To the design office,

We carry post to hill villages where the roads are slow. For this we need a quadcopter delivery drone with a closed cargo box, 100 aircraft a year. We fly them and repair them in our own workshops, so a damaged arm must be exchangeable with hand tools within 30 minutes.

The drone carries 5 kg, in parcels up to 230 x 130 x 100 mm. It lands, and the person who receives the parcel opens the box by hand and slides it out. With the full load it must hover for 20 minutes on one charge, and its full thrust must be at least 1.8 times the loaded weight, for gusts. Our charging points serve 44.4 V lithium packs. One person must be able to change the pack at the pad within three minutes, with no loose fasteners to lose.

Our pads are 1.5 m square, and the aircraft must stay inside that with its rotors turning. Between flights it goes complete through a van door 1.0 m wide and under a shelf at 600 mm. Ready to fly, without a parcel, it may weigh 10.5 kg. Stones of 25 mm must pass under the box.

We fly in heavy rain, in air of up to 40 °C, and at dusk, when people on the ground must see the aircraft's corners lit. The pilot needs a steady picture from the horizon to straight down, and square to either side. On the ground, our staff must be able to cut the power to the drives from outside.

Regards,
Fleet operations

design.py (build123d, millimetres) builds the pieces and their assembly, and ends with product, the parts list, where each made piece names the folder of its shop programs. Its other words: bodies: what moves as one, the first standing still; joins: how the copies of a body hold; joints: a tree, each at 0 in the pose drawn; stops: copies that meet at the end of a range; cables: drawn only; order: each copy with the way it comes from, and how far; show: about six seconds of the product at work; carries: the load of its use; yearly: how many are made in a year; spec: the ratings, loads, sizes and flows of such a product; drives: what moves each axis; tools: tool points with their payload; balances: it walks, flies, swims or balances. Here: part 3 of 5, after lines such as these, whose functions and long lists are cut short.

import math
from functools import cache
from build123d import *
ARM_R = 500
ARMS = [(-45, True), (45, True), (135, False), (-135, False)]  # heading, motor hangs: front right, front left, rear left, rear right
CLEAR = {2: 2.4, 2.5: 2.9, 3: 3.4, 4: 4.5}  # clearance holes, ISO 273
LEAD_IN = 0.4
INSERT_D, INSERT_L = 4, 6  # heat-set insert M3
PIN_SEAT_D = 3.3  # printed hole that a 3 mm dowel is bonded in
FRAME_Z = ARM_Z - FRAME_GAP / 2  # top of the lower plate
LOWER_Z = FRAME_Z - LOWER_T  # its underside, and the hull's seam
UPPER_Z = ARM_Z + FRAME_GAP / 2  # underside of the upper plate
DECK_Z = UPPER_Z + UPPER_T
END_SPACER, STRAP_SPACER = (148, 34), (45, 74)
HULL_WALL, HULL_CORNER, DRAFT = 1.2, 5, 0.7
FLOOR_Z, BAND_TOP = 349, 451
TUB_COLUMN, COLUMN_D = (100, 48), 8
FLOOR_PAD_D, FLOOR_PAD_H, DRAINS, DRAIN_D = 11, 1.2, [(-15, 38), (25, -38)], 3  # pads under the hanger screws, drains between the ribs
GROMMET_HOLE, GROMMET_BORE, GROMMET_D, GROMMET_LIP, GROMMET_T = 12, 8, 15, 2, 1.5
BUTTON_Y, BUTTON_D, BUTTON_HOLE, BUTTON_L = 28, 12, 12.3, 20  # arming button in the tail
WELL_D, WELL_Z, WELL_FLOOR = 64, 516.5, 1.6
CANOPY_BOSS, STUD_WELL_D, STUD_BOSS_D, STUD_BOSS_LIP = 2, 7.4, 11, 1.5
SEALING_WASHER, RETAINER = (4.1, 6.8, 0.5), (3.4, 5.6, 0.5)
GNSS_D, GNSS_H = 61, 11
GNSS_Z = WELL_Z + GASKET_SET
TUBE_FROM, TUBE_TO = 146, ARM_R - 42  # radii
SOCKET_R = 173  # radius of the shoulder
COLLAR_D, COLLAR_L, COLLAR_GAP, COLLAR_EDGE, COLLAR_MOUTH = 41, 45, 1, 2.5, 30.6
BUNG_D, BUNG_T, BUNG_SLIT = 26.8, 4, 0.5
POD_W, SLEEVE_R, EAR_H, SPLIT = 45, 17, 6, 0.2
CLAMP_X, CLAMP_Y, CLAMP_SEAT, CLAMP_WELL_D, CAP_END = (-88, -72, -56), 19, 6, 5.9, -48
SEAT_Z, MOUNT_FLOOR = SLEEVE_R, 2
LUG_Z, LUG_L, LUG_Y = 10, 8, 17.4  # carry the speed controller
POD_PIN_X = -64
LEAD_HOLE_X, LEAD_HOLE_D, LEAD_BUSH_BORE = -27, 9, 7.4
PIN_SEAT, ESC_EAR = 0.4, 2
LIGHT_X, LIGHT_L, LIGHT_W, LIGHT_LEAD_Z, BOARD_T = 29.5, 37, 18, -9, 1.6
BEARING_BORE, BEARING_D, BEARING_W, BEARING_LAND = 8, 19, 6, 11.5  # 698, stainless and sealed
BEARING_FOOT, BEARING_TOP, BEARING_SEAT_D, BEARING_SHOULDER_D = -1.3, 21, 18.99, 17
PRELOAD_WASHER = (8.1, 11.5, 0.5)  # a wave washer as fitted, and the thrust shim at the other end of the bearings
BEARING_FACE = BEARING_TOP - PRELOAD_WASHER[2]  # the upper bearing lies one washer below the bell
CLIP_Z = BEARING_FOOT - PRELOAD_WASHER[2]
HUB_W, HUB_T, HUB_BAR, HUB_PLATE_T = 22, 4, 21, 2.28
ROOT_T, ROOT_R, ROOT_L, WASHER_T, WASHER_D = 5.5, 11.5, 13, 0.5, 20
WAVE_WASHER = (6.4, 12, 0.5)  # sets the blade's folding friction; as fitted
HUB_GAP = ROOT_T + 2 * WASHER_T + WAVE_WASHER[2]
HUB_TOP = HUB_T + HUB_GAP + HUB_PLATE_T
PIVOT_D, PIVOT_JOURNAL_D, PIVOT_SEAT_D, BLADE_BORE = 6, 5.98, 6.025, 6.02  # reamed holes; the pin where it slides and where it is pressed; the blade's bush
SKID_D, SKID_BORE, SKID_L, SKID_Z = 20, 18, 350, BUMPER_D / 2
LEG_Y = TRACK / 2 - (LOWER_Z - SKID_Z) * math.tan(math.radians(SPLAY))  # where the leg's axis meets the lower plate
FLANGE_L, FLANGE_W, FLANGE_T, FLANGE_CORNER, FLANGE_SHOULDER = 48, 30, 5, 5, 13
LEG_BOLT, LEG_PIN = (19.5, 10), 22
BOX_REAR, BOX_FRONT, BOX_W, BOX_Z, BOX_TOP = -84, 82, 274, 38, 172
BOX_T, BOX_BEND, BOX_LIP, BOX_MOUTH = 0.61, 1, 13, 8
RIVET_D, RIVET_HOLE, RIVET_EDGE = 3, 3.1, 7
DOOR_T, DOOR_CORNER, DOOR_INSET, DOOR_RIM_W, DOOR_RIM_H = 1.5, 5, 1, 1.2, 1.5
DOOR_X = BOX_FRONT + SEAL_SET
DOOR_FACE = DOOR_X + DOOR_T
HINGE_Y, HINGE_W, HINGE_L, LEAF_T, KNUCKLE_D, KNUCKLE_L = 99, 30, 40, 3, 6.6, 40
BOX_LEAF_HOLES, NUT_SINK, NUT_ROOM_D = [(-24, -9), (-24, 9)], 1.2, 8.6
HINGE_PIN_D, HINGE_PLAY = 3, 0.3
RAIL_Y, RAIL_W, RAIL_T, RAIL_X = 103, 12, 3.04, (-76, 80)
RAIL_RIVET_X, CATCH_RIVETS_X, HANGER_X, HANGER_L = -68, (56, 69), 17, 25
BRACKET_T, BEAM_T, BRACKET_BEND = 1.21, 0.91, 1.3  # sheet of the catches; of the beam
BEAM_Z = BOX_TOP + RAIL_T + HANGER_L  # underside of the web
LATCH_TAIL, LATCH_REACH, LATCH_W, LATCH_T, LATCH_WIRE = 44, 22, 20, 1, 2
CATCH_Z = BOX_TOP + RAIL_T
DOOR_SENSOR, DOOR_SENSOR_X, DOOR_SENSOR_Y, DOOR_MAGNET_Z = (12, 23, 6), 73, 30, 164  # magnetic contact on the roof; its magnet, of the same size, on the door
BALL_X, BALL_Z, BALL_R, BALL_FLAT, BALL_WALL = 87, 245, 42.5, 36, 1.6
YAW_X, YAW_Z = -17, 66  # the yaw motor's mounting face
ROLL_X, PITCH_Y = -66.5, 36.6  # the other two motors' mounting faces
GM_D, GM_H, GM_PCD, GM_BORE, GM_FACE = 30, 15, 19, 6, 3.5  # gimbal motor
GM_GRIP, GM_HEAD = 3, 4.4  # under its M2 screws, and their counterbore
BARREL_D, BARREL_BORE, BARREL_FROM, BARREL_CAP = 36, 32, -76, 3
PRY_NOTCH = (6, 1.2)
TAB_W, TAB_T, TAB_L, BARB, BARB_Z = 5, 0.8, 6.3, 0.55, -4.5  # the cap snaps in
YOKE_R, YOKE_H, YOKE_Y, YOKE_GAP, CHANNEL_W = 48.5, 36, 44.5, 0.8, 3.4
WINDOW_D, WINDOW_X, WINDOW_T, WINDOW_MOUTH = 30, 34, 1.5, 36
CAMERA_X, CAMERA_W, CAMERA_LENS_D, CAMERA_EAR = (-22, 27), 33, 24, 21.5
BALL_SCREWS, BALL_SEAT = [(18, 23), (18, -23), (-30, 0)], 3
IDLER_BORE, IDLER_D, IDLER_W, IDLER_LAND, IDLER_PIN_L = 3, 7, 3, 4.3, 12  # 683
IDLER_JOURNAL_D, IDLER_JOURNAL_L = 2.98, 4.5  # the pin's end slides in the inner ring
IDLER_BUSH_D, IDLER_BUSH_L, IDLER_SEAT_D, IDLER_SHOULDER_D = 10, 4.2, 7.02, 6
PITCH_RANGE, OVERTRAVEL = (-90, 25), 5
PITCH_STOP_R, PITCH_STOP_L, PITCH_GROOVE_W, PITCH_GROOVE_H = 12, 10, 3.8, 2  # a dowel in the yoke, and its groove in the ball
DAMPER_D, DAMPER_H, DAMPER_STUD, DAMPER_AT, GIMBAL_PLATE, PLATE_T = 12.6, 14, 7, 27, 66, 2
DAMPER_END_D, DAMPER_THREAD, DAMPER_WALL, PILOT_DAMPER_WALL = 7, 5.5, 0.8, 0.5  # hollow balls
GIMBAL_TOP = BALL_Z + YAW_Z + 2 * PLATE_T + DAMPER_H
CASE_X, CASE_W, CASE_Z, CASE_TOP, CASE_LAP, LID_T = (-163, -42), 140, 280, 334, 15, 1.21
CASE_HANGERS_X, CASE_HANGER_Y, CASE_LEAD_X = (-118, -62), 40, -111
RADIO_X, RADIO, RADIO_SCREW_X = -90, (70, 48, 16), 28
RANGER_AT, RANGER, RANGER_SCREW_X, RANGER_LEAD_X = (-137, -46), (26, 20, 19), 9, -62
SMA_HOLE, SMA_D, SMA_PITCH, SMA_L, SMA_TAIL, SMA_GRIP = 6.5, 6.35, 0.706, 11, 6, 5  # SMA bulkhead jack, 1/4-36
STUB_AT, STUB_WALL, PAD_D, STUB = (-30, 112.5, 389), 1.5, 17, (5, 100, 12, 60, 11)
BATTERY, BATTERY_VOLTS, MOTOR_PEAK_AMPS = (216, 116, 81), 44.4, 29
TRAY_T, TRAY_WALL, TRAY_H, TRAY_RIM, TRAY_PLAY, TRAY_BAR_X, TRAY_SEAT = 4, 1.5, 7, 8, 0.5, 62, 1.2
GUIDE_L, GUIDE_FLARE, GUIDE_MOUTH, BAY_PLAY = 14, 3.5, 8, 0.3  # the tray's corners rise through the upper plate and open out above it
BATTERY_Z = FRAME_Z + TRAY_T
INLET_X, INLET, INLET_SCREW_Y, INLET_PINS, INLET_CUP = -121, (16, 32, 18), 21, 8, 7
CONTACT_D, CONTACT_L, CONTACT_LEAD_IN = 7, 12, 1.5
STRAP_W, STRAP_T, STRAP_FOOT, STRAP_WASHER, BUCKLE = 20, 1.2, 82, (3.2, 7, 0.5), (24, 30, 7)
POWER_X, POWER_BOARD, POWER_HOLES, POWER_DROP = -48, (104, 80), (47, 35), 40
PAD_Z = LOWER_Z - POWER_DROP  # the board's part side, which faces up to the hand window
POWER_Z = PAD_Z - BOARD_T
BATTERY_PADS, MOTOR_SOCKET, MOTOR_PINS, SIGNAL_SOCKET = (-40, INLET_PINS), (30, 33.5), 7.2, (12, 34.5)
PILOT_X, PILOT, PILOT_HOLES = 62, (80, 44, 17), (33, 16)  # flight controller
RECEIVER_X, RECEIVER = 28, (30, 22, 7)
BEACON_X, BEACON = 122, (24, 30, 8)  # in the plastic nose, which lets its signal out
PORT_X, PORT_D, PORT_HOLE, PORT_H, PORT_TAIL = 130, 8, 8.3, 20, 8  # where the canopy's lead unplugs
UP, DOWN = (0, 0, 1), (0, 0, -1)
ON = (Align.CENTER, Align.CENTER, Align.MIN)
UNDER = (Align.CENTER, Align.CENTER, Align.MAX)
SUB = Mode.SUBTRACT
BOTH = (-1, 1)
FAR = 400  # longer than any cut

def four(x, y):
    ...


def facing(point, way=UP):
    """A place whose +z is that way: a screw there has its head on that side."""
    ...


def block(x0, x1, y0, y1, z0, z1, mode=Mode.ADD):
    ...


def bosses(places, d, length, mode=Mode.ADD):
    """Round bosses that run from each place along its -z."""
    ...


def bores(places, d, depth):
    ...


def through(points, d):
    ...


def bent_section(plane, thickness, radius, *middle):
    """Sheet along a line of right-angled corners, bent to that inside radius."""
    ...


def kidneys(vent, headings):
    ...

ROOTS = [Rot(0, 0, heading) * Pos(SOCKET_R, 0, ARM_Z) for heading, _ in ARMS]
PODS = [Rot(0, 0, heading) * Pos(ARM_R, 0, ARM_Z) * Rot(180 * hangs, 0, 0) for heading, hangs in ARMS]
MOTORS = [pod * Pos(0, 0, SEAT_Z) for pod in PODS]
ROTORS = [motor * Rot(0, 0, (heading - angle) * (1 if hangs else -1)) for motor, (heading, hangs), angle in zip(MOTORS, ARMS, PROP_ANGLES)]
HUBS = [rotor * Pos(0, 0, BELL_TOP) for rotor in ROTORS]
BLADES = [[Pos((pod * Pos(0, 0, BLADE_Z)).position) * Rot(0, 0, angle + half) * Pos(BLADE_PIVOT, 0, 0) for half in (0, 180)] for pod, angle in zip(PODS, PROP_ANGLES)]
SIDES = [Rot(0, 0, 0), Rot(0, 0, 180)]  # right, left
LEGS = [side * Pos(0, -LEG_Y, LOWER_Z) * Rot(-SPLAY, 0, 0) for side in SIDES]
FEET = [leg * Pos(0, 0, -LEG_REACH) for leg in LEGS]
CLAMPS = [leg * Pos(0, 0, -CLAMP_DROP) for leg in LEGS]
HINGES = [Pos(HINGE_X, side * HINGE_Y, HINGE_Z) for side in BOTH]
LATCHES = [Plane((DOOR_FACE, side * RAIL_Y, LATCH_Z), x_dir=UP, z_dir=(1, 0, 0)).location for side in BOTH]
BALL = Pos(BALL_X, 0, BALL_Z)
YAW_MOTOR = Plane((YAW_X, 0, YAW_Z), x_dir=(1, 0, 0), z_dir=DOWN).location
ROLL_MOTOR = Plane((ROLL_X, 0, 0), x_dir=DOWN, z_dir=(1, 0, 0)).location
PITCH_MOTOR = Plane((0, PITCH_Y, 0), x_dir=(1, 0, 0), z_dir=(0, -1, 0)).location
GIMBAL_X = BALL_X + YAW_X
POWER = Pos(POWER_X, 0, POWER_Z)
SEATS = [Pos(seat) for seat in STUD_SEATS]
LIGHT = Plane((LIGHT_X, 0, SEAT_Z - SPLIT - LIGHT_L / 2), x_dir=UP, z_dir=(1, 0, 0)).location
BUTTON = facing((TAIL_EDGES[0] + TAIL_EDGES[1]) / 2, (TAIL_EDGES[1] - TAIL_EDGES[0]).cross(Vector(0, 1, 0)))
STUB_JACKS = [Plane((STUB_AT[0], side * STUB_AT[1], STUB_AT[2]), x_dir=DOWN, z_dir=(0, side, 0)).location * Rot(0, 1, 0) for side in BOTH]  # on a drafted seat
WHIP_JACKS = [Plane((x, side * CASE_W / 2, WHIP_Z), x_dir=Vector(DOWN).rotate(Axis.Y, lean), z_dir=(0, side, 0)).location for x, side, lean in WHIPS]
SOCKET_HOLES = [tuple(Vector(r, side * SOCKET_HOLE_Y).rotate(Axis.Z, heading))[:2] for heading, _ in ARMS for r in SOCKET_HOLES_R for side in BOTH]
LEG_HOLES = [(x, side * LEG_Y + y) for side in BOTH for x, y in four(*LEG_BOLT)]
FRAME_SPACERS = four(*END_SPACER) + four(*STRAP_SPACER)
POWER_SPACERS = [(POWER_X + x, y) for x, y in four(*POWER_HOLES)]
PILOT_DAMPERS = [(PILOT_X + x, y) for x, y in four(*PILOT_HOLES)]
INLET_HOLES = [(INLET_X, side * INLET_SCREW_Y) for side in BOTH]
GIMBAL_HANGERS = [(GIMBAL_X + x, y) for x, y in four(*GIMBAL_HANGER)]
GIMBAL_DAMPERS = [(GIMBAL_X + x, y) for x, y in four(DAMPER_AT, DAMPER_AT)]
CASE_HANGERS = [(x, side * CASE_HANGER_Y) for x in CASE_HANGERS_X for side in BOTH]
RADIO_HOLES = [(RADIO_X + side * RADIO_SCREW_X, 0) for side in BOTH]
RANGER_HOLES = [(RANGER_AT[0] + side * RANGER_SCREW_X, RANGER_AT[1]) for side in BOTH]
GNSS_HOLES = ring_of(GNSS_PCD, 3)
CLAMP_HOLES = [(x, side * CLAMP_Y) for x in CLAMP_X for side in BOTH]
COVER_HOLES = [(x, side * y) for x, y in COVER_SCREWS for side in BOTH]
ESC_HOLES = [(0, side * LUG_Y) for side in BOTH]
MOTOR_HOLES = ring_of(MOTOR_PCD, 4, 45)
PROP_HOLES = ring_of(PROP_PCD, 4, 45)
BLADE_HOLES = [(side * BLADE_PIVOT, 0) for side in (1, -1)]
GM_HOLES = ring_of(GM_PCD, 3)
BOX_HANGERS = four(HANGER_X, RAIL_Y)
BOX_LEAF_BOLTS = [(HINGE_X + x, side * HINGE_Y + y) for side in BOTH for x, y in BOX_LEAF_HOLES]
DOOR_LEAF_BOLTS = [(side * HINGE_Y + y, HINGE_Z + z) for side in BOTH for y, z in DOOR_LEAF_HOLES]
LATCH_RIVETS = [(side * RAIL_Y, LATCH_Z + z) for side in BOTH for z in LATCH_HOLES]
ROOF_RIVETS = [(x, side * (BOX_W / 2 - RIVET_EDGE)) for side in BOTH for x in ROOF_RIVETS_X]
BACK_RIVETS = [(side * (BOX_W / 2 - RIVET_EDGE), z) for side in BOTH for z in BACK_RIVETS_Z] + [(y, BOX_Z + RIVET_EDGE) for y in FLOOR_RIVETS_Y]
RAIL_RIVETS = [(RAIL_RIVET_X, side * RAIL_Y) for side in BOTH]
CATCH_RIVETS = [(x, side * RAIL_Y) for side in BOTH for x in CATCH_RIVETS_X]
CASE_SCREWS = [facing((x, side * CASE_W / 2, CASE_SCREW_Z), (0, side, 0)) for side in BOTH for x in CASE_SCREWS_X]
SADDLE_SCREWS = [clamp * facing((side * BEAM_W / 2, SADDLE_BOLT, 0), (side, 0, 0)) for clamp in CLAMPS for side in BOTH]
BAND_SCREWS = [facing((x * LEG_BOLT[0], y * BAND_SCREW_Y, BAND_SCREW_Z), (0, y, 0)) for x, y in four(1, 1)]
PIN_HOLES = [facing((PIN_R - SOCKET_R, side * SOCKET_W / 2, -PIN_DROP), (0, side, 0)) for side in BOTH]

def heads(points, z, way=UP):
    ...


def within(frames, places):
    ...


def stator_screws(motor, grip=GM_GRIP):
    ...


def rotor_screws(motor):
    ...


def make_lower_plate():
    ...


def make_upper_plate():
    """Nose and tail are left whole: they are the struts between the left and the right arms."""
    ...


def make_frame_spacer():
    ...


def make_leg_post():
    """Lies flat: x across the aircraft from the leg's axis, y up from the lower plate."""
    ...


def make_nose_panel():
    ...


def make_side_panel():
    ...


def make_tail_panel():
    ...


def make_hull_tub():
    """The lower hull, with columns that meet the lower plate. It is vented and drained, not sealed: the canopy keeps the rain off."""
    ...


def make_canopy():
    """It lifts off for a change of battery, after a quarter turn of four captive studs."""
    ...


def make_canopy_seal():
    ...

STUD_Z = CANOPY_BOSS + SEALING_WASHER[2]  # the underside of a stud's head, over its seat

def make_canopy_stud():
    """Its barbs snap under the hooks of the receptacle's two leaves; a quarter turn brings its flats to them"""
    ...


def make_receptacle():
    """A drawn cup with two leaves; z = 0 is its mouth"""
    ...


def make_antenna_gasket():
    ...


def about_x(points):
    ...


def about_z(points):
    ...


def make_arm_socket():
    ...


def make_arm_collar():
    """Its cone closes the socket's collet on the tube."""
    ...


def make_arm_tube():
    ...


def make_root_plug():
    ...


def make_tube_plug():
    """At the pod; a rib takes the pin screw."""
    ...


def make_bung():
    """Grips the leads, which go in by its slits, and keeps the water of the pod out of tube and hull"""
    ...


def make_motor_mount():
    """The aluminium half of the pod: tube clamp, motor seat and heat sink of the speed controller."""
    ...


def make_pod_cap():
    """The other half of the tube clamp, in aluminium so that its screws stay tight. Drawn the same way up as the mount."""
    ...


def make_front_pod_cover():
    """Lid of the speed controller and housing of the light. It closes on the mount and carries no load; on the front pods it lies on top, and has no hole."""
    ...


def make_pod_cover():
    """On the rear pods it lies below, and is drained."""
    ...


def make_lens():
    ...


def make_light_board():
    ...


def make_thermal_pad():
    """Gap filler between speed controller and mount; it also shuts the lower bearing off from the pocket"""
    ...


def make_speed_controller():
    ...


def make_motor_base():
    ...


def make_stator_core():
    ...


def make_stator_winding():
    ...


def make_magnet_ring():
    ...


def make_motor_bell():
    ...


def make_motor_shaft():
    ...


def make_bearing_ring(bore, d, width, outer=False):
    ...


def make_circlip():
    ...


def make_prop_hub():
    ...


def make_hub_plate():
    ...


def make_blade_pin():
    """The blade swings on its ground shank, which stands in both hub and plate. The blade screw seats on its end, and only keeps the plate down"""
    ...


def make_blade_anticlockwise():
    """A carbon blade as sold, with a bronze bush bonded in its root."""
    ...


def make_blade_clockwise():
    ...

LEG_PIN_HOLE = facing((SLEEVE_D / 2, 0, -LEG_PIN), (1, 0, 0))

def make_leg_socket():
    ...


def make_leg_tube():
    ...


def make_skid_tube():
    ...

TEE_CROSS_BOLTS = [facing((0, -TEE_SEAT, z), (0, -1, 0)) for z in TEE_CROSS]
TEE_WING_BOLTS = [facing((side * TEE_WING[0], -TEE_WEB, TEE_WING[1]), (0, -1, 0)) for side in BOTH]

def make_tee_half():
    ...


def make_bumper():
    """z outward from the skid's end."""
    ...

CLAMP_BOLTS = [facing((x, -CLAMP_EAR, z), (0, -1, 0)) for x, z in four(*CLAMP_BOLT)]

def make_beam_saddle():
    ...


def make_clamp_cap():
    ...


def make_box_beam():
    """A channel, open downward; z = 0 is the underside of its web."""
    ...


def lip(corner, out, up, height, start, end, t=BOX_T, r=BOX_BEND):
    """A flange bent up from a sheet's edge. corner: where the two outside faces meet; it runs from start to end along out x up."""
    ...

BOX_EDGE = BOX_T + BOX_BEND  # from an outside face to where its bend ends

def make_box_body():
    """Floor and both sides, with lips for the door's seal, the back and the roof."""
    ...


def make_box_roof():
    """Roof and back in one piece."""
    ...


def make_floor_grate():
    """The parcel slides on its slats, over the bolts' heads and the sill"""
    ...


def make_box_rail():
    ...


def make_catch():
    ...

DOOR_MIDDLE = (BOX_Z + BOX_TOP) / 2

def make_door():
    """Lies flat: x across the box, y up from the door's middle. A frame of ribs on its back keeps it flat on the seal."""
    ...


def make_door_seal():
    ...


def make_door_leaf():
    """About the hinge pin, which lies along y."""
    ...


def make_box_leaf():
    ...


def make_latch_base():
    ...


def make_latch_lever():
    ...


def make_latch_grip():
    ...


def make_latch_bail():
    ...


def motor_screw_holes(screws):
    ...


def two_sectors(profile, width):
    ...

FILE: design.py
@cache
def make_barrel_cap():
    """Two barbed tabs hold it; it prises off at a notch, for the roll motor's screws."""
    d, inner = BARREL_BORE - 0.4, BARREL_BORE - 0.4 - 2 * TAB_T
    with BuildPart() as cap:
        Cylinder(BARREL_D / 2, BARREL_CAP, align=ON)
        fillet(cap.edges().sort_by(Axis.Z)[-1], BARREL_CAP - 0.6)
        Cylinder(d / 2, 1.2, align=UNDER)
        Box(TAB_W + 2, FAR, 1.2, align=UNDER, mode=SUB)
        bores([facing((0, 0, BARREL_CAP - 1.4))], BARREL_D - 7, 5)
        with Locations(Rot(0, 0, 55) * Pos(BARREL_BORE / 2, 0, 0)):
            Box(BARREL_D, *PRY_NOTCH, align=(Align.MIN, Align.CENTER, Align.MIN), mode=SUB)
        add(two_sectors([(0, inner), (0, d), (BARB_Z + 0.15, d), (BARB_Z - 0.6, BARREL_BORE + 2 * BARB), (-TAB_L, d - 0.2), (-TAB_L, inner)], TAB_W))
    return cap.part


IDLER_PIN = facing((0, -YOKE_Y, 0), (0, 1, 0))
PITCH_STOP = Pos(-PITCH_STOP_R, 0, 0) * IDLER_PIN


@cache
def make_yoke():
    with BuildPart(mode=Mode.PRIVATE) as ball:
        Sphere(BALL_R + YOKE_GAP, rotation=(90, 0, 0))
        Box(FAR, 2 * PITCH_Y, FAR, mode=Mode.INTERSECT)
    with BuildPart() as yoke:
        Sphere(YOKE_R, rotation=(90, 0, 0))
        with BuildSketch(Plane.XZ):
            Circle(YOKE_H / 2)
            Polygon((0, YOKE_H / 2), (-YOKE_R, YOKE_H / 2 - 6), (-YOKE_R, 6 - YOKE_H / 2), (0, -YOKE_H / 2), align=None)
        extrude(amount=YOKE_Y, both=True, mode=Mode.INTERSECT)
        bosses([facing((ROLL_X + GM_H, 0, 0), (-1, 0, 0))], BARREL_D - 1, 13)
        add(ball.part, mode=SUB)
        with BuildSketch():  # the cable's groove, from roll axis to pitch axis
            Circle(YOKE_R - 1.8)
            with Locations((2, -2)):
                Rectangle(FAR, YOKE_Y + 0.5, align=(Align.MAX, Align.MIN), mode=Mode.INTERSECT)
        extrude(amount=CHANNEL_W / 2, both=True, mode=SUB)
        bores([facing((ROLL_X + GM_H, 0, 0), (-1, 0, 0))], 10, 13)
        motor_screw_holes(rotor_screws(ROLL_MOTOR) + stator_screws(PITCH_MOTOR))
        bores([pin * Pos(0, 0, 10) for pin in (IDLER_PIN, PITCH_STOP)], PIN_SEAT_D, 11)
    return yoke.part

def ball_half(side):
    """A hollow half of the ball with a flat at its pole, and the seat of the window."""
    with BuildPart(mode=Mode.PRIVATE) as room:
        Sphere(BALL_R - BALL_WALL, rotation=(90, 0, 0))
        block(-FAR, WINDOW_X - 2.2, BALL_WALL - BALL_FLAT, BALL_FLAT - BALL_WALL, -FAR, FAR, Mode.INTERSECT)
        with Locations(*[(x, 0, z) for x, z in BALL_SCREWS]):
            Cylinder(3.4, FAR, rotation=(90, 0, 0), mode=SUB)
        if side > 0:
            bores([PITCH_MOTOR * Pos(0, 0, GM_H + GM_GRIP)], GM_D + 4.4, GM_H + GM_GRIP)
            bores([facing((0, 2, z * CAMERA_EAR), (0, -1, 0)) for z in BOTH], 6, FAR)
        else:
            bores([facing((0, -BALL_FLAT, 0), (0, -1, 0))], IDLER_BUSH_D + 4, IDLER_BUSH_L + 1.5)
            bores([facing((0, -BALL_FLAT, 0), (0, -1, 0))], 2 * PITCH_STOP_R + PITCH_GROOVE_W + 2.4, PITCH_GROOVE_H + 1.2)
    with BuildPart() as half:
        Sphere(BALL_R, rotation=(90, 0, 0))
        block(-FAR, FAR, 0, side * BALL_FLAT, -FAR, FAR, Mode.INTERSECT)
        add(room.part, mode=SUB)
        seat = WINDOW_X + WINDOW_T + 0.1
        revolve(about_x([(25, 0), (25, WINDOW_D - 4), (WINDOW_X - 0.1, WINDOW_D - 4), (WINDOW_X - 0.1, WINDOW_D + 0.4), (seat, WINDOW_D + 0.4), (seat, WINDOW_D - 3),
                         (seat + 1, WINDOW_D - 3), (BALL_R - 3.5, WINDOW_MOUTH), (BALL_R + 1, WINDOW_MOUTH), (BALL_R + 1, 0)]), Axis.X, mode=SUB)
    return half.part


@cache
def make_ball_left():
    """Carries the pitch motor and the camera."""
    with BuildPart() as half:
        add(ball_half(1))
        bores([PITCH_MOTOR * Pos(0, 0, GM_H)], GM_D + 1.2, GM_H)
        bores([PITCH_MOTOR * Pos(0, 0, GM_H + GM_GRIP)], 9, GM_H)
        bores(rotor_screws(PITCH_MOTOR), CLEAR[2], GM_GRIP)
        bores([facing((x, 0, z), (0, -1, 0)) for x, z in BALL_SCREWS + [(0, z * CAMERA_EAR) for z in BOTH]], 1.7, 11)
    return half.part


@cache
def make_ball_right():
    """Carries the idle bearing, and the groove whose ends stop the pitch."""
    down, up = PITCH_RANGE
    groove = kidneys((PITCH_STOP_R, PITCH_GROOVE_W, up - down + 2 * OVERTRAVEL), [0])
    with BuildPart() as half:
        add(ball_half(-1))
        pole = facing((0, -BALL_FLAT, 0), (0, -1, 0))
        bores([pole], IDLER_BUSH_D + 0.3, IDLER_BUSH_L)
        extrude(Plane.XZ.offset(BALL_FLAT) * (Rot(0, 0, 180 - (down + up) / 2) * groove), amount=PITCH_GROOVE_H, dir=(0, 1, 0), mode=SUB)
        bores([facing((x, 0, z), (0, 1, 0)) for x, z in BALL_SCREWS], 2.4, FAR)
        bores([facing((x, -BALL_SEAT, z), (0, 1, 0)) for x, z in BALL_SCREWS], 4.6, FAR)
    return half.part


@cache
def make_idler_bush():
    """A turned seat for the idle bearing, bonded into the printed ball"""
    with BuildPart() as bush:
        revolve(about_z([(0, IDLER_SEAT_D + 0.4), (0, IDLER_BUSH_D), (IDLER_BUSH_L, IDLER_BUSH_D), (IDLER_BUSH_L, IDLER_SHOULDER_D), (IDLER_W, IDLER_SHOULDER_D),
                         (IDLER_W, IDLER_SEAT_D), (0.2, IDLER_SEAT_D)]), Axis.Z)
    return bush.part


@cache
def make_idler_pin():
    """Bonded in the yoke. The idle bearing floats on its journal, so the pitch motor alone holds the ball along its axis"""
    with BuildPart() as pin:
        Cylinder(IDLER_JOURNAL_D / 2, IDLER_PIN_L, align=ON)
        chamfer(pin.edges().sort_by(Axis.Z)[-1], LEAD_IN)
        Cylinder(IDLER_BORE / 2, IDLER_PIN_L - IDLER_JOURNAL_L, align=ON)
    return pin.part


@cache
def make_window():
    with BuildPart() as glass:
        Cylinder(WINDOW_D / 2, WINDOW_T, align=ON)
    return glass.part


@cache
def make_camera():
    with BuildPart() as camera:
        block(*CAMERA_X, -CAMERA_W / 2, CAMERA_W / 2, -CAMERA_W / 2, CAMERA_W / 2)
        fillet(camera.edges().filter_by(Axis.X), 4)
        bosses([facing((WINDOW_X - 1, 0, 0), (1, 0, 0))], CAMERA_LENS_D, 10)
        with BuildSketch(Plane.XZ):
            SlotCenterToCenter(2 * CAMERA_EAR, 7, rotation=90)
        extrude(amount=-2)
        bores([facing((0, 0, z * CAMERA_EAR), (0, -1, 0)) for z in BOTH], 2.4, 2)
    return camera.part


@cache
def make_gimbal_stator():
    with BuildPart() as stator:
        revolve(about_z([(0, GM_BORE + 2.2), (0, GM_D), (GM_FACE + 0.5, GM_D), (GM_FACE + 0.5, GM_D - 6), (GM_H - GM_FACE - 1, GM_D - 6), (GM_H - GM_FACE - 1, GM_BORE + 2.2)]), Axis.Z)
        bores(heads(GM_HOLES, 0, DOWN), 2, GM_FACE + 1)
    return stator.part


@cache
def make_gimbal_rotor():
    web = GM_H - GM_FACE - 0.8
    with BuildPart() as rotor:
        revolve(about_z([(0.5, GM_BORE), (0.5, GM_BORE + 2.1), (web, GM_BORE + 2.1), (web, GM_D - 5.4), (GM_FACE + 0.8, GM_D - 5.4), (GM_FACE + 0.8, GM_D), (GM_H, GM_D), (GM_H, GM_BORE)]), Axis.Z)
        bores(heads(GM_HOLES, GM_H), 2, GM_FACE + 0.3)
    return rotor.part


@cache
def make_damper(wall):
    """A hollow, vented silicone ball between a tapped top and a stud; z = 0 is the face at the stud."""
    with BuildPart(mode=Mode.PRIVATE) as hollow:
        with Locations((0, 0, DAMPER_H / 2)):
            Sphere(DAMPER_D / 2 - wall)
            Cylinder(0.6, DAMPER_D + 1, rotation=(90, 0, 0))
        bosses([facing((0, 0, DAMPER_H))], 4.6, DAMPER_THREAD + 1, SUB)
        bosses([facing((0, 0, 0), DOWN)], DAMPER_END_D, 2.2, SUB)
    with BuildPart() as damper:
        with Locations((0, 0, DAMPER_H / 2)):
            Sphere(DAMPER_D / 2)
        Cylinder(DAMPER_END_D / 2, DAMPER_H, align=ON)
        add(hollow.part, mode=SUB)
        Cylinder(1.5, DAMPER_STUD, align=UNDER)
        bores([facing((0, 0, DAMPER_H))], 3, DAMPER_THREAD)
    return damper.part


# ================================================================ radio case
CASE_MIDDLE = sum(CASE_X) / 2
LID_Y = CASE_W / 2 - BOX_T  # outside of the lid's flanges


@cache
def make_radio_case():
    t, y, flat = BOX_T, (CASE_W - BOX_T) / 2, CASE_W / 2 - BOX_EDGE - 0.5
    with BuildPart() as case:
        extrude(bent_section(Plane.YZ.offset(CASE_X[0] + BOX_EDGE), t, BOX_BEND, (-y, CASE_TOP), (-y, CASE_Z + t / 2), (y, CASE_Z + t / 2), (y, CASE_TOP)), amount=CASE_X[1] - CASE_X[0] - 2 * BOX_EDGE, dir=(1, 0, 0))
        for x, way in zip(CASE_X, BOTH):
            add(lip((x, 0, CASE_Z), (way, 0, 0), UP, CASE_TOP - CASE_Z, -flat, flat))
        bores(CASE_SCREWS, CLEAR[3], 2)
        bores(WHIP_JACKS, SMA_HOLE, 2)
        through(RADIO_HOLES + RANGER_HOLES, CLEAR[3])
        through([(RANGER_LEAD_X, RANGER_AT[1])], LEAD_HOLE_D)
    return case.part


@cache
def make_case_lid():
    t, y = LID_T, LID_Y - LID_T / 2
    with BuildPart() as lid:
        extrude(bent_section(Plane.YZ.offset(CASE_MIDDLE), t, BRACKET_BEND, (-y, CASE_TOP - CASE_LAP), (-y, CASE_TOP - t / 2), (y, CASE_TOP - t / 2), (y, CASE_TOP - CASE_LAP)), amount=(CASE_X[1] - CASE_X[0]) / 2 - BOX_T - 0.4, both=True)
        bores(CASE_SCREWS, 4.2, 4)
        through(CASE_HANGERS, CLEAR[3])
        through([(CASE_LEAD_X, 0)], GROMMET_HOLE)
    return lid.part


@cache
def make_sma_jack():
    """z = 0 is the inside of the wall."""
    with BuildPart() as jack:
        with BuildSketch():
            RegularPolygon(4, 6, major_radius=False)
        extrude(amount=-2)
        Cylinder(2, SMA_TAIL, align=UNDER)
        Cylinder(SMA_D / 2, SMA_L, align=ON)
    return jack.part


@cache
def make_sma_nut():
    with BuildPart() as nut:
        with BuildSketch():
            RegularPolygon(4, 6, major_radius=False)
            Circle(SMA_D / 2, mode=SUB)
        extrude(amount=2)
    return nut.part


@cache
def make_antenna(out, length, thick, thick_length, thin):
    """On an elbow: z out of the wall from the end of the jack, x along the rod."""
    with BuildPart() as antenna:
        with Locations((0, 0, -SMA_GRIP)):
            Cylinder(4.8, out + SMA_GRIP, align=ON)
        with Locations((0, 0, out)):
            Sphere(thick / 2 + 0.3)
        revolve(Pos(0, 0, out) * about_x([(0, 0), (0, thick), (thick_length, thick), (thick_length + 4, thin), (length - 1, thin - 0.6), (length, thin - 2.6), (length, 0)]), Axis((0, 0, out), (1, 0, 0)))
        bores([facing((0, 0, 0))], SMA_D, SMA_GRIP)
    return antenna.part


# ================================================================ battery and electronics
@cache
def make_battery():
    length, width, height = BATTERY
    seat = INLET[2] - TRAY_T
    with BuildPart() as battery:
        Box(length, width, height, align=ON)
        fillet(battery.edges().filter_by(Axis.Z), 5)
        chamfer(battery.faces().sort_by(Axis.Z)[-1].edges(), 2)
        block(INLET_X - INLET[0] / 2, -length / 2, -INLET[1] / 2, INLET[1] / 2, seat, seat + 20)  # its plug mates as it is lowered
        bosses(heads([(INLET_X, side * INLET_PINS) for side in BOTH], seat), CONTACT_D, CONTACT_L)
        chamfer(battery.edges().filter_by(GeomType.CIRCLE).filter_by(lambda edge: abs(edge.arc_center.Z - seat + CONTACT_L) < 0.01), CONTACT_LEAD_IN)
        with Locations((0, 0, height)):  # finger grips
            with GridLocations(0, 40, 1, 2):
                Box(56, 20, 24, mode=SUB)
    return battery.part


@cache
def make_battery_inlet():
    """Its contacts float 1 mm each way, more than the pack's play in the tray."""
    pins = [(0, side * INLET_PINS) for side in BOTH]
    with BuildPart() as inlet:
        Box(*INLET, align=ON)
        with BuildSketch():
            SlotCenterToCenter(2 * INLET_SCREW_Y, 9, rotation=90)
        extrude(amount=6)
        bosses(heads(pins, 0), 8, INLET_CUP)  # solder cups
        bores(heads(pins, INLET[2]), CONTACT_D, CONTACT_L + 1)
        chamfer([wire.edge() for wire in inlet.faces().sort_by(Axis.Z)[-1].inner_wires()], CONTACT_LEAD_IN)
        through([(0, side * INLET_SCREW_Y) for side in BOTH], 3)
    return inlet.part


@cache
def make_battery_tray():
    length, width = (size + 2 * TRAY_PLAY for size in BATTERY[:2])
    throat = DECK_Z - FRAME_Z + 0.5

    def funnel(wall, foot):
        with BuildPart() as body:
            for z, more in ((foot, wall), (throat, wall), (throat + GUIDE_MOUTH, wall + GUIDE_FLARE)):
                with BuildSketch(Plane.XY.offset(z)):
                    RectangleRounded(length + 2 * more, width + 2 * more, 5 + more)
            loft(ruled=True)
        return body.part

    with BuildPart() as tray:
        add(funnel(TRAY_WALL, 0))
        add(funnel(0, TRAY_T), mode=SUB)
        with Locations((0, 0, TRAY_H)):
            Box(length - 2 * GUIDE_L, FAR, FAR, align=ON, mode=SUB)
            Box(FAR, width - 2 * GUIDE_L, FAR, align=ON, mode=SUB)
        with BuildSketch():
            RectangleRounded(length - TRAY_RIM, width - TRAY_RIM, 4)
            with Locations((TRAY_BAR_X, 0)):
                Rectangle(6, width, mode=SUB)
            with Locations(*four(TUB_COLUMN[0] + 3, TUB_COLUMN[1] + 4)):
                RectangleRounded(16, 18, 5, mode=SUB)
        extrude(amount=TRAY_T, mode=SUB)
        through(four(*TUB_COLUMN), CLEAR[3])
        bores(heads(four(*TUB_COLUMN), TRAY_T), 6.4, TRAY_T - TRAY_SEAT)
    return tray.part


STRAP_H = BATTERY_Z + BATTERY[2] - DECK_Z


@cache
def make_battery_strap():
    """Webbing whose eyelets stay screwed to the frame; the buckle parts it and draws it tight."""
    t, y = STRAP_T, BATTERY[1] / 2
    half = [(y + t / 2, STRAP_H + t / 2), (STRAP_SPACER[1] - STRAP_WASHER[1] / 2 - 3, t / 2), (STRAP_FOOT, t / 2)]
    with BuildPart() as strap:
        extrude(bent_section(Plane.YZ, t, 2, *[(-y, z) for y, z in half[::-1]], *half), amount=STRAP_W / 2, both=True)
        with BuildSketch(Plane.XY.offset(STRAP_H + t / 2)):
            RectangleRounded(*BUCKLE[:2], 3)
        extrude(amount=BUCKLE[2])
        through([(0, side * STRAP_SPACER[1]) for side in BOTH], CLEAR[3])
    return strap.part


@cache
def make_power_board():
    with BuildPart() as board:
        with BuildSketch():
            Rectangle(*POWER_BOARD)
        extrude(amount=BOARD_T)
        through(four(*POWER_HOLES), 3.2)
        through([(BATTERY_PADS[0], side * BATTERY_PADS[1]) for side in BOTH], 4.4)  # for the 8 AWG leads
    return board.part


@cache
def make_unit(size, holes=(), depth=0):
    """A cased module standing on z = 0, with M3 holes in that face."""
    with BuildPart() as unit:
        Box(*size, align=ON)
        fillet(unit.edges().filter_by(Axis.Z), 3)
        chamfer(unit.faces().sort_by(Axis.Z)[-1].edges(), 1)
        if holes:
            bores(heads(holes, 0, DOWN), 3, depth)
    return unit.part


@cache
def make_gnss_antenna():
    with BuildPart() as puck:
        Cylinder(GNSS_D / 2, GNSS_H, align=ON)
        fillet(puck.edges().sort_by(Axis.Z)[-1], 2.5)
        bores(heads(GNSS_HOLES, 0, DOWN), 3, 7)
    return puck.part


@cache
def make_arming_button():
    with BuildPart() as button:
        revolve(about_z([(-BUTTON_L, 0), (-BUTTON_L, BUTTON_D - 2), (-12, BUTTON_D - 2), (-12, BUTTON_D), (0, BUTTON_D), (0, 14), (0.7, 14), (1.5, 12.4), (1.5, 9), (1.8, 9), (1.8, 0)]), Axis.Z)
    return button.part


@cache
def make_button_nut():
    with BuildPart() as nut:
        with BuildSketch():
            RegularPolygon(7, 6, major_radius=False)
            Circle(BUTTON_D / 2, mode=SUB)
        extrude(amount=-3)
    return nut.part


@cache
def make_lead_socket():
    """A panel socket with its plug in place; z = 0 is the top of the plate."""
    with BuildPart() as socket:
        revolve(about_z([(-PORT_TAIL, 0), (-PORT_TAIL, PORT_D), (0, PORT_D), (0, 11), (1.2, 11), (1.2, 9), (PORT_H - 6, 9), (PORT_H, 5), (PORT_H, 0)]), Axis.Z)
    return socket.part


@cache
def make_lead_nut():
    with BuildPart() as nut:
        with BuildSketch():
            RegularPolygon(5, 6, major_radius=False)
            Circle(PORT_D / 2, mode=SUB)
        extrude(amount=-2)
    return nut.part


@cache
def make_grommet():
    """z = 0 is the top of the panel."""
    with BuildPart() as grommet:
        with Locations((0, 0, GROMMET_LIP / 2), (0, 0, -GROMMET_T - GROMMET_LIP / 2)):
            Cylinder(GROMMET_D / 2, GROMMET_LIP)
        fillet(grommet.edges().filter_by(GeomType.CIRCLE), 0.4 * GROMMET_LIP)
        Cylinder(GROMMET_HOLE / 2, GROMMET_T, align=UNDER)
        through([(0, 0)], GROMMET_BORE)
    return grommet.part


# ================================================================ standard parts
HEADS = {  # head diameter, head height, key
    ("ISO4762", 2): (3.8, 2, 1.5), ("ISO4762", 2.5): (4.5, 2.5, 2), ("ISO4762", 3): (5.5, 3, 2.5), ("ISO4762", 4): (7, 4, 3),
    ("ISO7380", 3): (5.7, 1.65, 2), ("ISO7380", 4): (7.6, 2.2, 2.5), ("TAPPING", 2.2): (4.2, 1.83, 1.5), ("TAPPING", 2.9): (5.5, 2.41, 2)}
NUTS = {3: (5.5, 2.4, 4), 4: (7, 3.2, 5)}  # ISO 10511: across flats, hexagon's height, whole height


@cache
def make_screw(standard, d, length):
    head, height, key = HEADS[standard, d]
    tip = (0.8 * d, 0.2 * d) if standard == "TAPPING" else (0.12 * d, 0.76 * d)
    crown_of_head = {"ISO4762": [(0.9 * height, head), (height, 0.9 * head)], "ISO7380": [(0.15 * height, head), (0.6 * height, 0.8 * head), (height, 0.45 * head)],
                     "TAPPING": [(0.55 * height, head), (height, 0.66 * head)]}[standard]
    with BuildPart() as screw:
        revolve(about_z([(-length, 0), (-length, tip[1]), (tip[0] - length, d), (0, d), (0, head), *crown_of_head, (height, 0)]), Axis.Z)
        with BuildSketch(Plane.XY.offset(height)):
            RegularPolygon(key / 2, 6, major_radius=False)
        extrude(amount=-0.55 * height, mode=SUB)
    return screw.part


@cache
def make_lock_nut(d):
    flats, hexagon, height = NUTS[d]
    with BuildPart() as nut:
        with BuildSketch():
            RegularPolygon(flats / 2, 6, major_radius=False)
        extrude(amount=hexagon)
        Cylinder(0.47 * flats, height, align=ON)
        through([(0, 0)], d)
    return nut.part


@cache
def make_sleeve(bore, d, length):
    """Spacer, washer or bush, standing on z = 0."""
    with BuildPart() as sleeve:
        Cylinder(d / 2, length, align=ON)
        through([(0, 0)], bore)
    return sleeve.part


@cache
def make_insert():
    with BuildPart() as insert:
        Cylinder(INSERT_D / 2, INSERT_L, align=UNDER)
        through([(0, 0)], 3)
    return insert.part


@cache
def make_clinch_nut():
    with BuildPart() as nut:
        revolve(about_z([(-0.9, 3), (-0.9, 4.2), (0, 4.2), (0, 6.3), (1.5, 6.3), (1.5, 3)]), Axis.Z)
    return nut.part


@cache
def make_dowel(d, length):
    with BuildPart() as pin:
        Cylinder(d / 2, length, align=ON)
        chamfer(pin.edges().filter_by(GeomType.CIRCLE), 0.3)
    return pin.part


@cache
def make_blind_rivet(grip):
    with BuildPart() as rivet:
        revolve(about_z([(-grip - 3, 0), (-grip - 3, 3.2), (-grip - 1.2, 4.3), (-grip, 4.3), (-grip, RIVET_D), (0, RIVET_D), (0, 6.3), (0.45, 6.3), (1.3, 2.6), (1.3, 2), (0.4, 2), (0.4, 0)]), Axis.Z)
    return rivet.part


# ================================================================ fasteners' places
TUB_Z = FLOOR_Z + HULL_WALL  # top of the tub's floor
CASE_FLOOR = CASE_Z + BOX_T
GIMBAL_Z = BALL_Z + YAW_Z  # underside of the gimbal's lower plate
PILOT_Z = LOWER_Z - DAMPER_H  # the flight controller's top
HERE = Location()
TURNED = Rot(0, 0, 180)

POSTS = within(SIDES, [Plane((side * LEG_BOLT[0], -LEG_Y, FRAME_Z), x_dir=(0, 1, 0), z_dir=(1, 0, 0)).location for side in BOTH])
SOCKET_SCREWS = heads(SOCKET_HOLES, LOWER_Z, DOWN) + heads(SOCKET_HOLES, DECK_Z)
SPACER_SCREWS = heads(FRAME_SPACERS, LOWER_Z, DOWN)
POST_SCREWS = heads(LEG_HOLES, DECK_Z)
FLANGE_SCREWS = heads(LEG_HOLES, LOWER_Z - FLANGE_T, DOWN)
HULL_SCREWS = BAND_SCREWS + heads(four(*END_SPACER), BAND_TOP)
TRAY_SCREWS = heads(four(*TUB_COLUMN), FRAME_Z + TRAY_SEAT)
INSERTS = heads(four(*TUB_COLUMN), LOWER_Z)
CANOPY_WASHERS = within(SEATS, [Pos(0, 0, CANOPY_BOSS)])
CANOPY_STUDS = within(SEATS, [Pos(0, 0, STUD_Z)])
RETAINERS = within(SEATS, [facing((0, 0, -0.15), DOWN)])
RECEPTACLES = within(SEATS, [Pos(0, 0, -STUD_BOSS_LIP)])
GNSS_SCREWS = heads(GNSS_HOLES, WELL_Z - WELL_FLOOR, DOWN)
INLET_SCREWS = heads(INLET_HOLES, LOWER_Z, DOWN)
POWER_SCREWS = heads(POWER_SPACERS, FRAME_Z) + heads(POWER_SPACERS, POWER_Z, DOWN)
SOFT_DAMPERS = heads(PILOT_DAMPERS, PILOT_Z)
DAMPERS = heads(GIMBAL_DAMPERS, GIMBAL_Z + PLATE_T)
DAMPER_SCREWS = heads(PILOT_DAMPERS, FRAME_Z) + heads(GIMBAL_DAMPERS, GIMBAL_TOP)
DAMPER_NUTS = heads(GIMBAL_DAMPERS, GIMBAL_Z, DOWN)
STRAP_WASHERS = heads(four(*STRAP_SPACER), DECK_Z + STRAP_T)
STRAP_SCREWS = within(STRAP_WASHERS, [Pos(0, 0, STRAP_WASHER[2])])
GROMMETS = heads([(GIMBAL_X, 0), (CASE_LEAD_X, 0)], TUB_Z) + heads([(CASE_LEAD_X, 0)], CASE_TOP)

TUBES = [root * Pos(TUBE_FROM - SOCKET_R, 0, 0) for root in ROOTS]
POD_PLUGS = within(PODS, [Pos(TUBE_TO - ARM_R, 0, 0) * Rot(0, 180, 0)])
BUNGS = within(PODS, [Plane((TUBE_TO - ARM_R - BUNG_T, 0, 0), x_dir=(0, 1, 0), z_dir=(1, 0, 0)).location])
PIN_SCREWS = within(ROOTS, PIN_HOLES)
POD_SCREWS = within(PODS, heads(CLAMP_HOLES + COVER_HOLES, -CLAMP_SEAT, DOWN))
LEAD_BUSHES = within(MOTORS, [Pos(LEAD_HOLE_X, 0, -MOUNT_FLOOR)]) + [Pos(RANGER_LEAD_X, RANGER_AT[1], CASE_Z + (BOX_T - MOUNT_FLOOR) / 2)]
POD_PINS = within(PODS, heads([(POD_PIN_X, 0)], PIN_SEAT - SLEEVE_R, DOWN))
ESC_SCREWS = within(PODS, heads(ESC_HOLES, LUG_Z - ESC_EAR, DOWN))
MOTOR_SCREWS = within(MOTORS, heads(MOTOR_HOLES, -MOUNT_FLOOR, DOWN))
BEARINGS = within(MOTORS, [Pos(0, 0, BEARING_FOOT), Pos(0, 0, BEARING_FACE - BEARING_W)])
# thrust goes through the shim, never through the wave washer: the shim lies at the bell of a hanging motor, and at the circlip of an upright one
THRUST_SHIMS = [rotor * Pos(0, 0, BEARING_FACE if hangs else CLIP_Z) for rotor, (_, hangs) in zip(ROTORS, ARMS)]
PRELOAD_WASHERS = [rotor * Pos(0, 0, CLIP_Z if hangs else BEARING_FACE) for rotor, (_, hangs) in zip(ROTORS, ARMS)]
HUB_SCREWS = within(HUBS, heads(PROP_HOLES, HUB_TOP))
BLADE_PINS = within(HUBS, heads(BLADE_HOLES, 0))
BLADE_SPRINGS = within(HUBS, heads(BLADE_HOLES, HUB_T + HUB_GAP - WAVE_WASHER[2]))
BLADE_SCREWS = within(HUBS, heads(BLADE_HOLES, HUB_TOP))
BLADE_WASHERS = within(HUBS, [Pos(x, y, z) for x, y in BLADE_HOLES for z in (HUB_T, HUB_T + WASHER_T + ROOT_T)])

LEG_BOLTS = within(LEGS, [LEG_PIN_HOLE])
LEG_NUTS = within(LEGS, [TURNED * LEG_PIN_HOLE])
SKID_BOLTS = within(FEET, TEE_CROSS_BOLTS)
WING_BOLTS = within(FEET, TEE_WING_BOLTS)
TEE_NUTS = within([foot * TURNED for foot in FEET], TEE_CROSS_BOLTS + TEE_WING_BOLTS)
BUMPERS = within(FEET, [facing((side * SKID_L / 2, 0, 0), (side, 0, 0)) for side in BOTH])

CLAMP_SCREWS = within(CLAMPS, CLAMP_BOLTS)
BEAM_SCREWS = heads(BOX_HANGERS, BEAM_Z + BEAM_T)
ROOF_SCREWS = heads(BOX_HANGERS, BOX_TOP - BOX_T, DOWN)
SEAM_RIVETS = heads(ROOF_RIVETS, BOX_TOP) + [facing((BOX_REAR, y, z), (-1, 0, 0)) for y, z in BACK_RIVETS]
DOOR = Plane((DOOR_X, 0, DOOR_MIDDLE), x_dir=(0, 1, 0), z_dir=(1, 0, 0)).location
DOOR_BOLTS = [facing((DOOR_FACE + LEAF_T, y, z), (1, 0, 0)) for y, z in DOOR_LEAF_BOLTS]
DOOR_NUTS = [facing((DOOR_X, y, z), (-1, 0, 0)) for y, z in DOOR_LEAF_BOLTS]
DOOR_RIVETS = [facing((DOOR_X, y, z), (-1, 0, 0)) for y, z in LATCH_RIVETS]
FLOOR_BOLTS = heads(BOX_LEAF_BOLTS, BOX_Z + BOX_T)
FLOOR_NUTS = heads(BOX_LEAF_BOLTS, BOX_Z - LEAF_T + NUT_SINK, DOWN)
HINGE_PINS = within(HINGES, [facing((0, -KNUCKLE_L / 2, 0), (0, 1, 0))])

GIMBAL_MOTORS = within([BALL], [YAW_MOTOR, ROLL_MOTOR, PITCH_MOTOR])
GIMBAL_SCREWS = [place for motor, grip in zip(GIMBAL_MOTORS, (PLATE_T, GM_GRIP, GM_GRIP)) for place in stator_screws(motor, grip) + rotor_screws(motor)]
BALL_FIXINGS = within([BALL], [facing((0, 0, z * CAMERA_EAR), (0, -1, 0)) for z in BOTH] + [facing((x, -BALL_SEAT, z), (0, -1, 0)) for x, z in BALL_SCREWS])
IDLER = BALL * facing((0, -BALL_FLAT, 0), (0, 1, 0))
HANGER_SCREWS = heads(GIMBAL_HANGERS + CASE_HANGERS, TUB_Z + FLOOR_PAD_H)
MOUNT_SCREWS = heads(GIMBAL_HANGERS, GIMBAL_TOP - PLATE_T, DOWN)
LID_SCREWS = heads(CASE_HANGERS, CASE_TOP - LID_T, DOWN)
RADIO_SCREWS = heads(RADIO_HOLES, CASE_Z, DOWN) + heads(RANGER_HOLES, CASE_FLOOR)
CLINCH_NUTS = [screw * facing((0, 0, -BOX_T - LID_T), DOWN) for screw in CASE_SCREWS]
JACKS = [jack * Pos(0, 0, -STUB_WALL) for jack in STUB_JACKS] + [jack * Pos(0, 0, -BOX_T) for jack in WHIP_JACKS]

PILOT_THREADS = tuple(four(*PILOT_HOLES))
RADIO_THREADS = tuple((side * RADIO_SCREW_X, 0) for side in BOTH)
RANGER_THREADS = tuple((side * RANGER_SCREW_X, 0) for side in BOTH)
UNIT_THREAD = 8

if __name__ == "__main__":
    assembly = Compound(children=[
        # frame, hull and canopy
        Pos(0, 0, LOWER_Z) * make_lower_plate(),  # Lower plate-1
        Pos(0, 0, UPPER_Z) * make_upper_plate(),  # Upper plate-1
        *[place * make_frame_spacer() for place in heads(FRAME_SPACERS, FRAME_Z)],  # Frame spacer
        *[place * make_leg_post() for place in POSTS],  # Leg post
        *[place * make_arm_socket() for place in ROOTS],  # Arm socket
        *[place * make_screw("ISO7380", 4, 8) for place in SOCKET_SCREWS],  # Socket screw
        *[place * make_screw("ISO7380", 3, 8) for place in SPACER_SCREWS],  # Spacer screw

        *[place * make_screw("ISO7380", 4, 8) for place in POST_SCREWS],  # Post screw
        HERE * make_hull_tub(),  # Hull tub-1
        HERE * make_nose_panel(),  # Nose panel-1
        HERE * make_tail_panel(),  # Tail panel-1
        *[place * make_side_panel() for place in SIDES],  # Side panel
        HERE * make_canopy(),  # Canopy-1
        Pos(0, 0, BAND_TOP) * make_canopy_seal(),  # Canopy seal-1
        *[place * make_insert() for place in INSERTS],  # Insert
        *[place * make_screw("ISO7380", 3, 10) for place in HULL_SCREWS],  # Hull screw
        *[place * make_sleeve(*SEALING_WASHER) for place in CANOPY_WASHERS],  # Sealing washer
        *[place * make_canopy_stud() for place in CANOPY_STUDS],  # Canopy stud
        *[place * make_sleeve(*RETAINER) for place in RETAINERS],  # Stud retainer
        *[place * make_receptacle() for place in RECEPTACLES],  # Stud receptacle
        *[place * make_grommet() for place in GROMMETS],  # Grommet
        # supply and control
        Pos(0, 0, FRAME_Z) * make_battery_tray(),  # Battery tray-1
        *[place * make_screw("ISO7380", 3, 10) for place in TRAY_SCREWS],  # Tray screw
        Pos(0, 0, BATTERY_Z) * make_battery(),  # Battery-1
        Pos(INLET_X, 0, FRAME_Z) * make_battery_inlet(),  # Battery inlet-1
        *[place * make_screw("ISO7380", 3, 8) for place in INLET_SCREWS],  # Inlet screw
        *[Pos(side * STRAP_SPACER[0], 0, DECK_Z) * make_battery_strap() for side in BOTH],  # Battery strap
        *[place * make_sleeve(*STRAP_WASHER) for place in STRAP_WASHERS],  # Strap washer
        *[place * make_screw("ISO7380", 3, 10) for place in STRAP_SCREWS],  # Strap screw
        POWER * make_power_board(),  # Power board-1
        *[place * make_sleeve(3, 6, POWER_DROP) for place in heads(POWER_SPACERS, PAD_Z)],  # Board spacer
        *[place * make_screw("ISO7380", 3, 8) for place in POWER_SCREWS],  # Board screw
        Pos(PILOT_X, 0, PILOT_Z) * Rot(180, 0, 0) * make_unit(PILOT, PILOT_THREADS, UNIT_THREAD),  # Flight controller-1
        *[place * make_damper(PILOT_DAMPER_WALL) for place in SOFT_DAMPERS],  # Controller damper
        *[place * make_damper(DAMPER_WALL) for place in DAMPERS],  # Damper
        *[place * make_screw("ISO7380", 3, 6) for place in DAMPER_SCREWS],  # Damper screw
        *[place * make_lock_nut(3) for place in DAMPER_NUTS],  # Damper nut
        Pos(RECEIVER_X, 0, TUB_Z) * make_unit(RECEIVER),  # Receiver-1
        Pos(BEACON_X, 0, TUB_Z) * make_unit(BEACON),  # Beacon-1
        Pos(PORT_X, 0, DECK_Z) * make_lead_socket(),  # Lead socket-1
        Pos(PORT_X, 0, UPPER_Z) * make_lead_nut(),  # Lead nut-1
        Pos(0, 0, WELL_Z) * make_antenna_gasket(),  # Antenna gasket-1
        Pos(0, 0, GNSS_Z) * make_gnss_antenna(),  # Positioning antenna-1
        *[place * make_screw("ISO7380", 3, 8) for place in GNSS_SCREWS],  # Antenna screw
        BUTTON * make_arming_button(),  # Arming button-1
        BUTTON * Pos(0, 0, -HULL_WALL) * make_button_nut(),  # Button nut-1
        # arms and pods
        *[root * Pos(COLLAR_GAP, 0, 0) * make_arm_collar() for root in ROOTS],  # Arm collar
        *[place * make_arm_tube() for place in TUBES],  # Arm tube
        *[place * make_root_plug() for place in TUBES],  # Root plug
        *[place * make_tube_plug() for place in POD_PLUGS],  # Tube plug
        *[place * make_bung() for place in BUNGS],  # Bung
        *[place * make_screw("ISO7380", 4, 12) for place in PIN_SCREWS],  # Pin screw
        *[place * make_motor_mount() for place in PODS],  # Motor mount
        *[pod * Rot(180, 0, 0) * make_pod_cap() for pod in PODS],  # Pod cap
        *[place * make_front_pod_cover() for place in PODS[:2]],  # Front pod cover
        *[place * make_pod_cover() for place in PODS[2:]],  # Pod cover
        *[place * make_screw("ISO4762", 3, 12) for place in POD_SCREWS],  # Pod screw
        *[place * make_screw("TAPPING", 2.9, 9.5) for place in POD_PINS],  # Pod pin screw
        *[place * make_lens() for place in PODS],  # Lens
        *[pod * LIGHT * make_light_board() for pod in PODS],  # Light board
        *[motor * Pos(0, 0, -MOUNT_FLOOR) * make_thermal_pad() for motor in MOTORS],  # Thermal pad
        *[place * make_sleeve(LEAD_BUSH_BORE, LEAD_HOLE_D - 0.1, MOUNT_FLOOR) for place in LEAD_BUSHES],  # Lead bush
        *[place * make_speed_controller() for place in PODS],  # Speed controller
        *[place * make_screw("ISO4762", 2.5, 8) for place in ESC_SCREWS],  # Controller screw
        # motors
        *[place * make_motor_base() for place in MOTORS],  # Motor base
        *[place * make_screw("ISO7380", 4, 8) for place in MOTOR_SCREWS],  # Motor screw
        *[place * make_stator_core() for place in MOTORS],  # Stator core
        *[place * make_stator_winding() for place in MOTORS],  # Stator winding
        *[place * make_bearing_ring(BEARING_LAND, BEARING_D, BEARING_W, True) for place in BEARINGS],  # Motor bearing outer ring
        *[place * make_bearing_ring(BEARING_BORE, BEARING_LAND, BEARING_W) for place in BEARINGS],  # Motor bearing inner ring
        *[place * make_magnet_ring() for place in ROTORS],  # Magnet ring
        *[place * make_motor_bell() for place in ROTORS],  # Motor bell
        *[place * make_motor_shaft() for place in ROTORS],  # Motor shaft
        *[place * make_sleeve(*PRELOAD_WASHER) for place in PRELOAD_WASHERS],  # Preload washer
        *[place * make_sleeve(*PRELOAD_WASHER) for place in THRUST_SHIMS],  # Thrust shim
        *[place * Pos(0, 0, CLIP_Z) * make_circlip() for place in ROTORS],  # Circlip
        # propellers
        *[place * make_prop_hub() for place in HUBS],  # Propeller hub
        *[hub * Pos(0, 0, HUB_T + HUB_GAP) * make_hub_plate() for hub in HUBS],  # Hub plate
        *[place * make_screw("ISO7380", 3, 18) for place in HUB_SCREWS],  # Hub screw
        *[place * make_blade_pin() for place in BLADE_PINS],  # Blade pin
        *[place * make_screw("ISO7380", 4, 6) for place in BLADE_SCREWS],  # Blade screw
        *[place * make_sleeve(*WAVE_WASHER) for place in BLADE_SPRINGS],  # Blade spring
        *[place * make_sleeve(PIVOT_D + 0.2, WASHER_D, WASHER_T) for place in BLADE_WASHERS],  # Friction washer
        *[place * make_blade_anticlockwise() for place in BLADES[0] + BLADES[2]],  # Anticlockwise blade
        *[place * make_blade_clockwise() for place in BLADES[1] + BLADES[3]],  # Clockwise blade
        # landing gear
        *[place * make_leg_socket() for place in LEGS],  # Leg socket
        *[place * make_screw("ISO4762", 4, 16) for place in FLANGE_SCREWS],  # Flange screw
        *[place * make_leg_tube() for place in LEGS],  # Leg tube
        *[place * make_screw("ISO4762", 4, 35) for place in LEG_BOLTS],  # Leg bolt
        *[place * make_lock_nut(4) for place in LEG_NUTS],  # Leg nut
        *[place * make_tee_half() for place in within(FEET, [HERE, TURNED])],  # Tee half
        *[place * make_skid_tube() for place in FEET],  # Skid tube
        *[place * make_screw("ISO4762", 3, 35) for place in SKID_BOLTS],  # Skid bolt
        *[place * make_screw("ISO4762", 3, 18) for place in WING_BOLTS],  # Wing bolt
        *[place * make_lock_nut(3) for place in TEE_NUTS],  # Tee nut
        *[place * make_bumper() for place in BUMPERS],  # Bumper
        # beam and parcel box
        *[place * make_beam_saddle() for place in CLAMPS],  # Beam saddle
        *[place * TURNED * make_clamp_cap() for place in CLAMPS],  # Clamp cap
        *[place * make_screw("ISO4762", 3, 10) for place in CLAMP_SCREWS],  # Clamp screw
        *[place * make_screw("ISO7380", 4, 8) for place in SADDLE_SCREWS],  # Saddle screw
        Pos(0, 0, BEAM_Z) * make_box_beam(),  # Box beam-1
        *[place * make_sleeve(3, 6, HANGER_L) for place in heads(BOX_HANGERS, CATCH_Z)],  # Box spacer
        *[place * make_screw("ISO7380", 3, 8) for place in BEAM_SCREWS],  # Beam screw
        *[place * make_screw("ISO7380", 3, 10) for place in ROOF_SCREWS],  # Roof screw
        HERE * make_box_body(),  # Box body-1
        HERE * make_box_roof(),  # Box roof-1
        Pos(0, 0, BOX_Z + BOX_T) * make_floor_grate(),  # Floor grate-1
        *[Pos(0, side * RAIL_Y, BOX_TOP) * make_box_rail() for side in BOTH],  # Box rail
        *[Pos(0, side * RAIL_Y, CATCH_Z) * make_catch() for side in BOTH],  # Catch
        *[place * make_blind_rivet(2 * BOX_T) for place in SEAM_RIVETS],  # Seam rivet
        *[place * make_blind_rivet(BOX_T + RAIL_T) for place in heads(RAIL_RIVETS, CATCH_Z)],  # Rail rivet
        *[place * make_blind_rivet(BOX_T + RAIL_T + BRACKET_T) for place in heads(CATCH_RIVETS, CATCH_Z + BRACKET_T)],  # Catch rivet
        DOOR * make_door(),  # Door-1
        DOOR * make_door_seal(),  # Door seal-1
        *[place * make_door_leaf() for place in HINGES],  # Door leaf
        *[place * make_box_leaf() for place in HINGES],  # Box leaf
        *[place * make_dowel(HINGE_PIN_D, KNUCKLE_L) for place in HINGE_PINS],  # Hinge pin
        *[place * make_screw("ISO7380", 3, 10) for place in DOOR_BOLTS],  # Door bolt
        *[place * make_lock_nut(3) for place in DOOR_NUTS],  # Door nut
        *[place * make_screw("ISO7380", 3, 8) for place in FLOOR_BOLTS],  # Floor bolt
        *[place * make_lock_nut(3) for place in FLOOR_NUTS],  # Floor nut
        *[place * make_latch_base() for place in LATCHES],  # Latch base
        *[place * make_latch_lever() for place in LATCHES],  # Latch lever
        *[place * make_latch_grip() for place in LATCHES],  # Latch grip
        *[place * make_latch_bail() for place in LATCHES],  # Latch bail
        *[place * make_blind_rivet(DOOR_T + LATCH_T) for place in DOOR_RIVETS],  # Latch rivet
        Pos(DOOR_SENSOR_X, DOOR_SENSOR_Y, BOX_TOP) * make_unit(DOOR_SENSOR),  # Door contact-1
        Plane((DOOR_FACE, DOOR_SENSOR_Y, DOOR_MAGNET_Z), x_dir=UP, z_dir=(1, 0, 0)).location * make_unit(DOOR_SENSOR),  # Door magnet-1
        # gimbal
        *[place * make_sleeve(3, 6, FLOOR_Z - GIMBAL_TOP) for place in heads(GIMBAL_HANGERS, GIMBAL_TOP)],  # Gimbal spacer
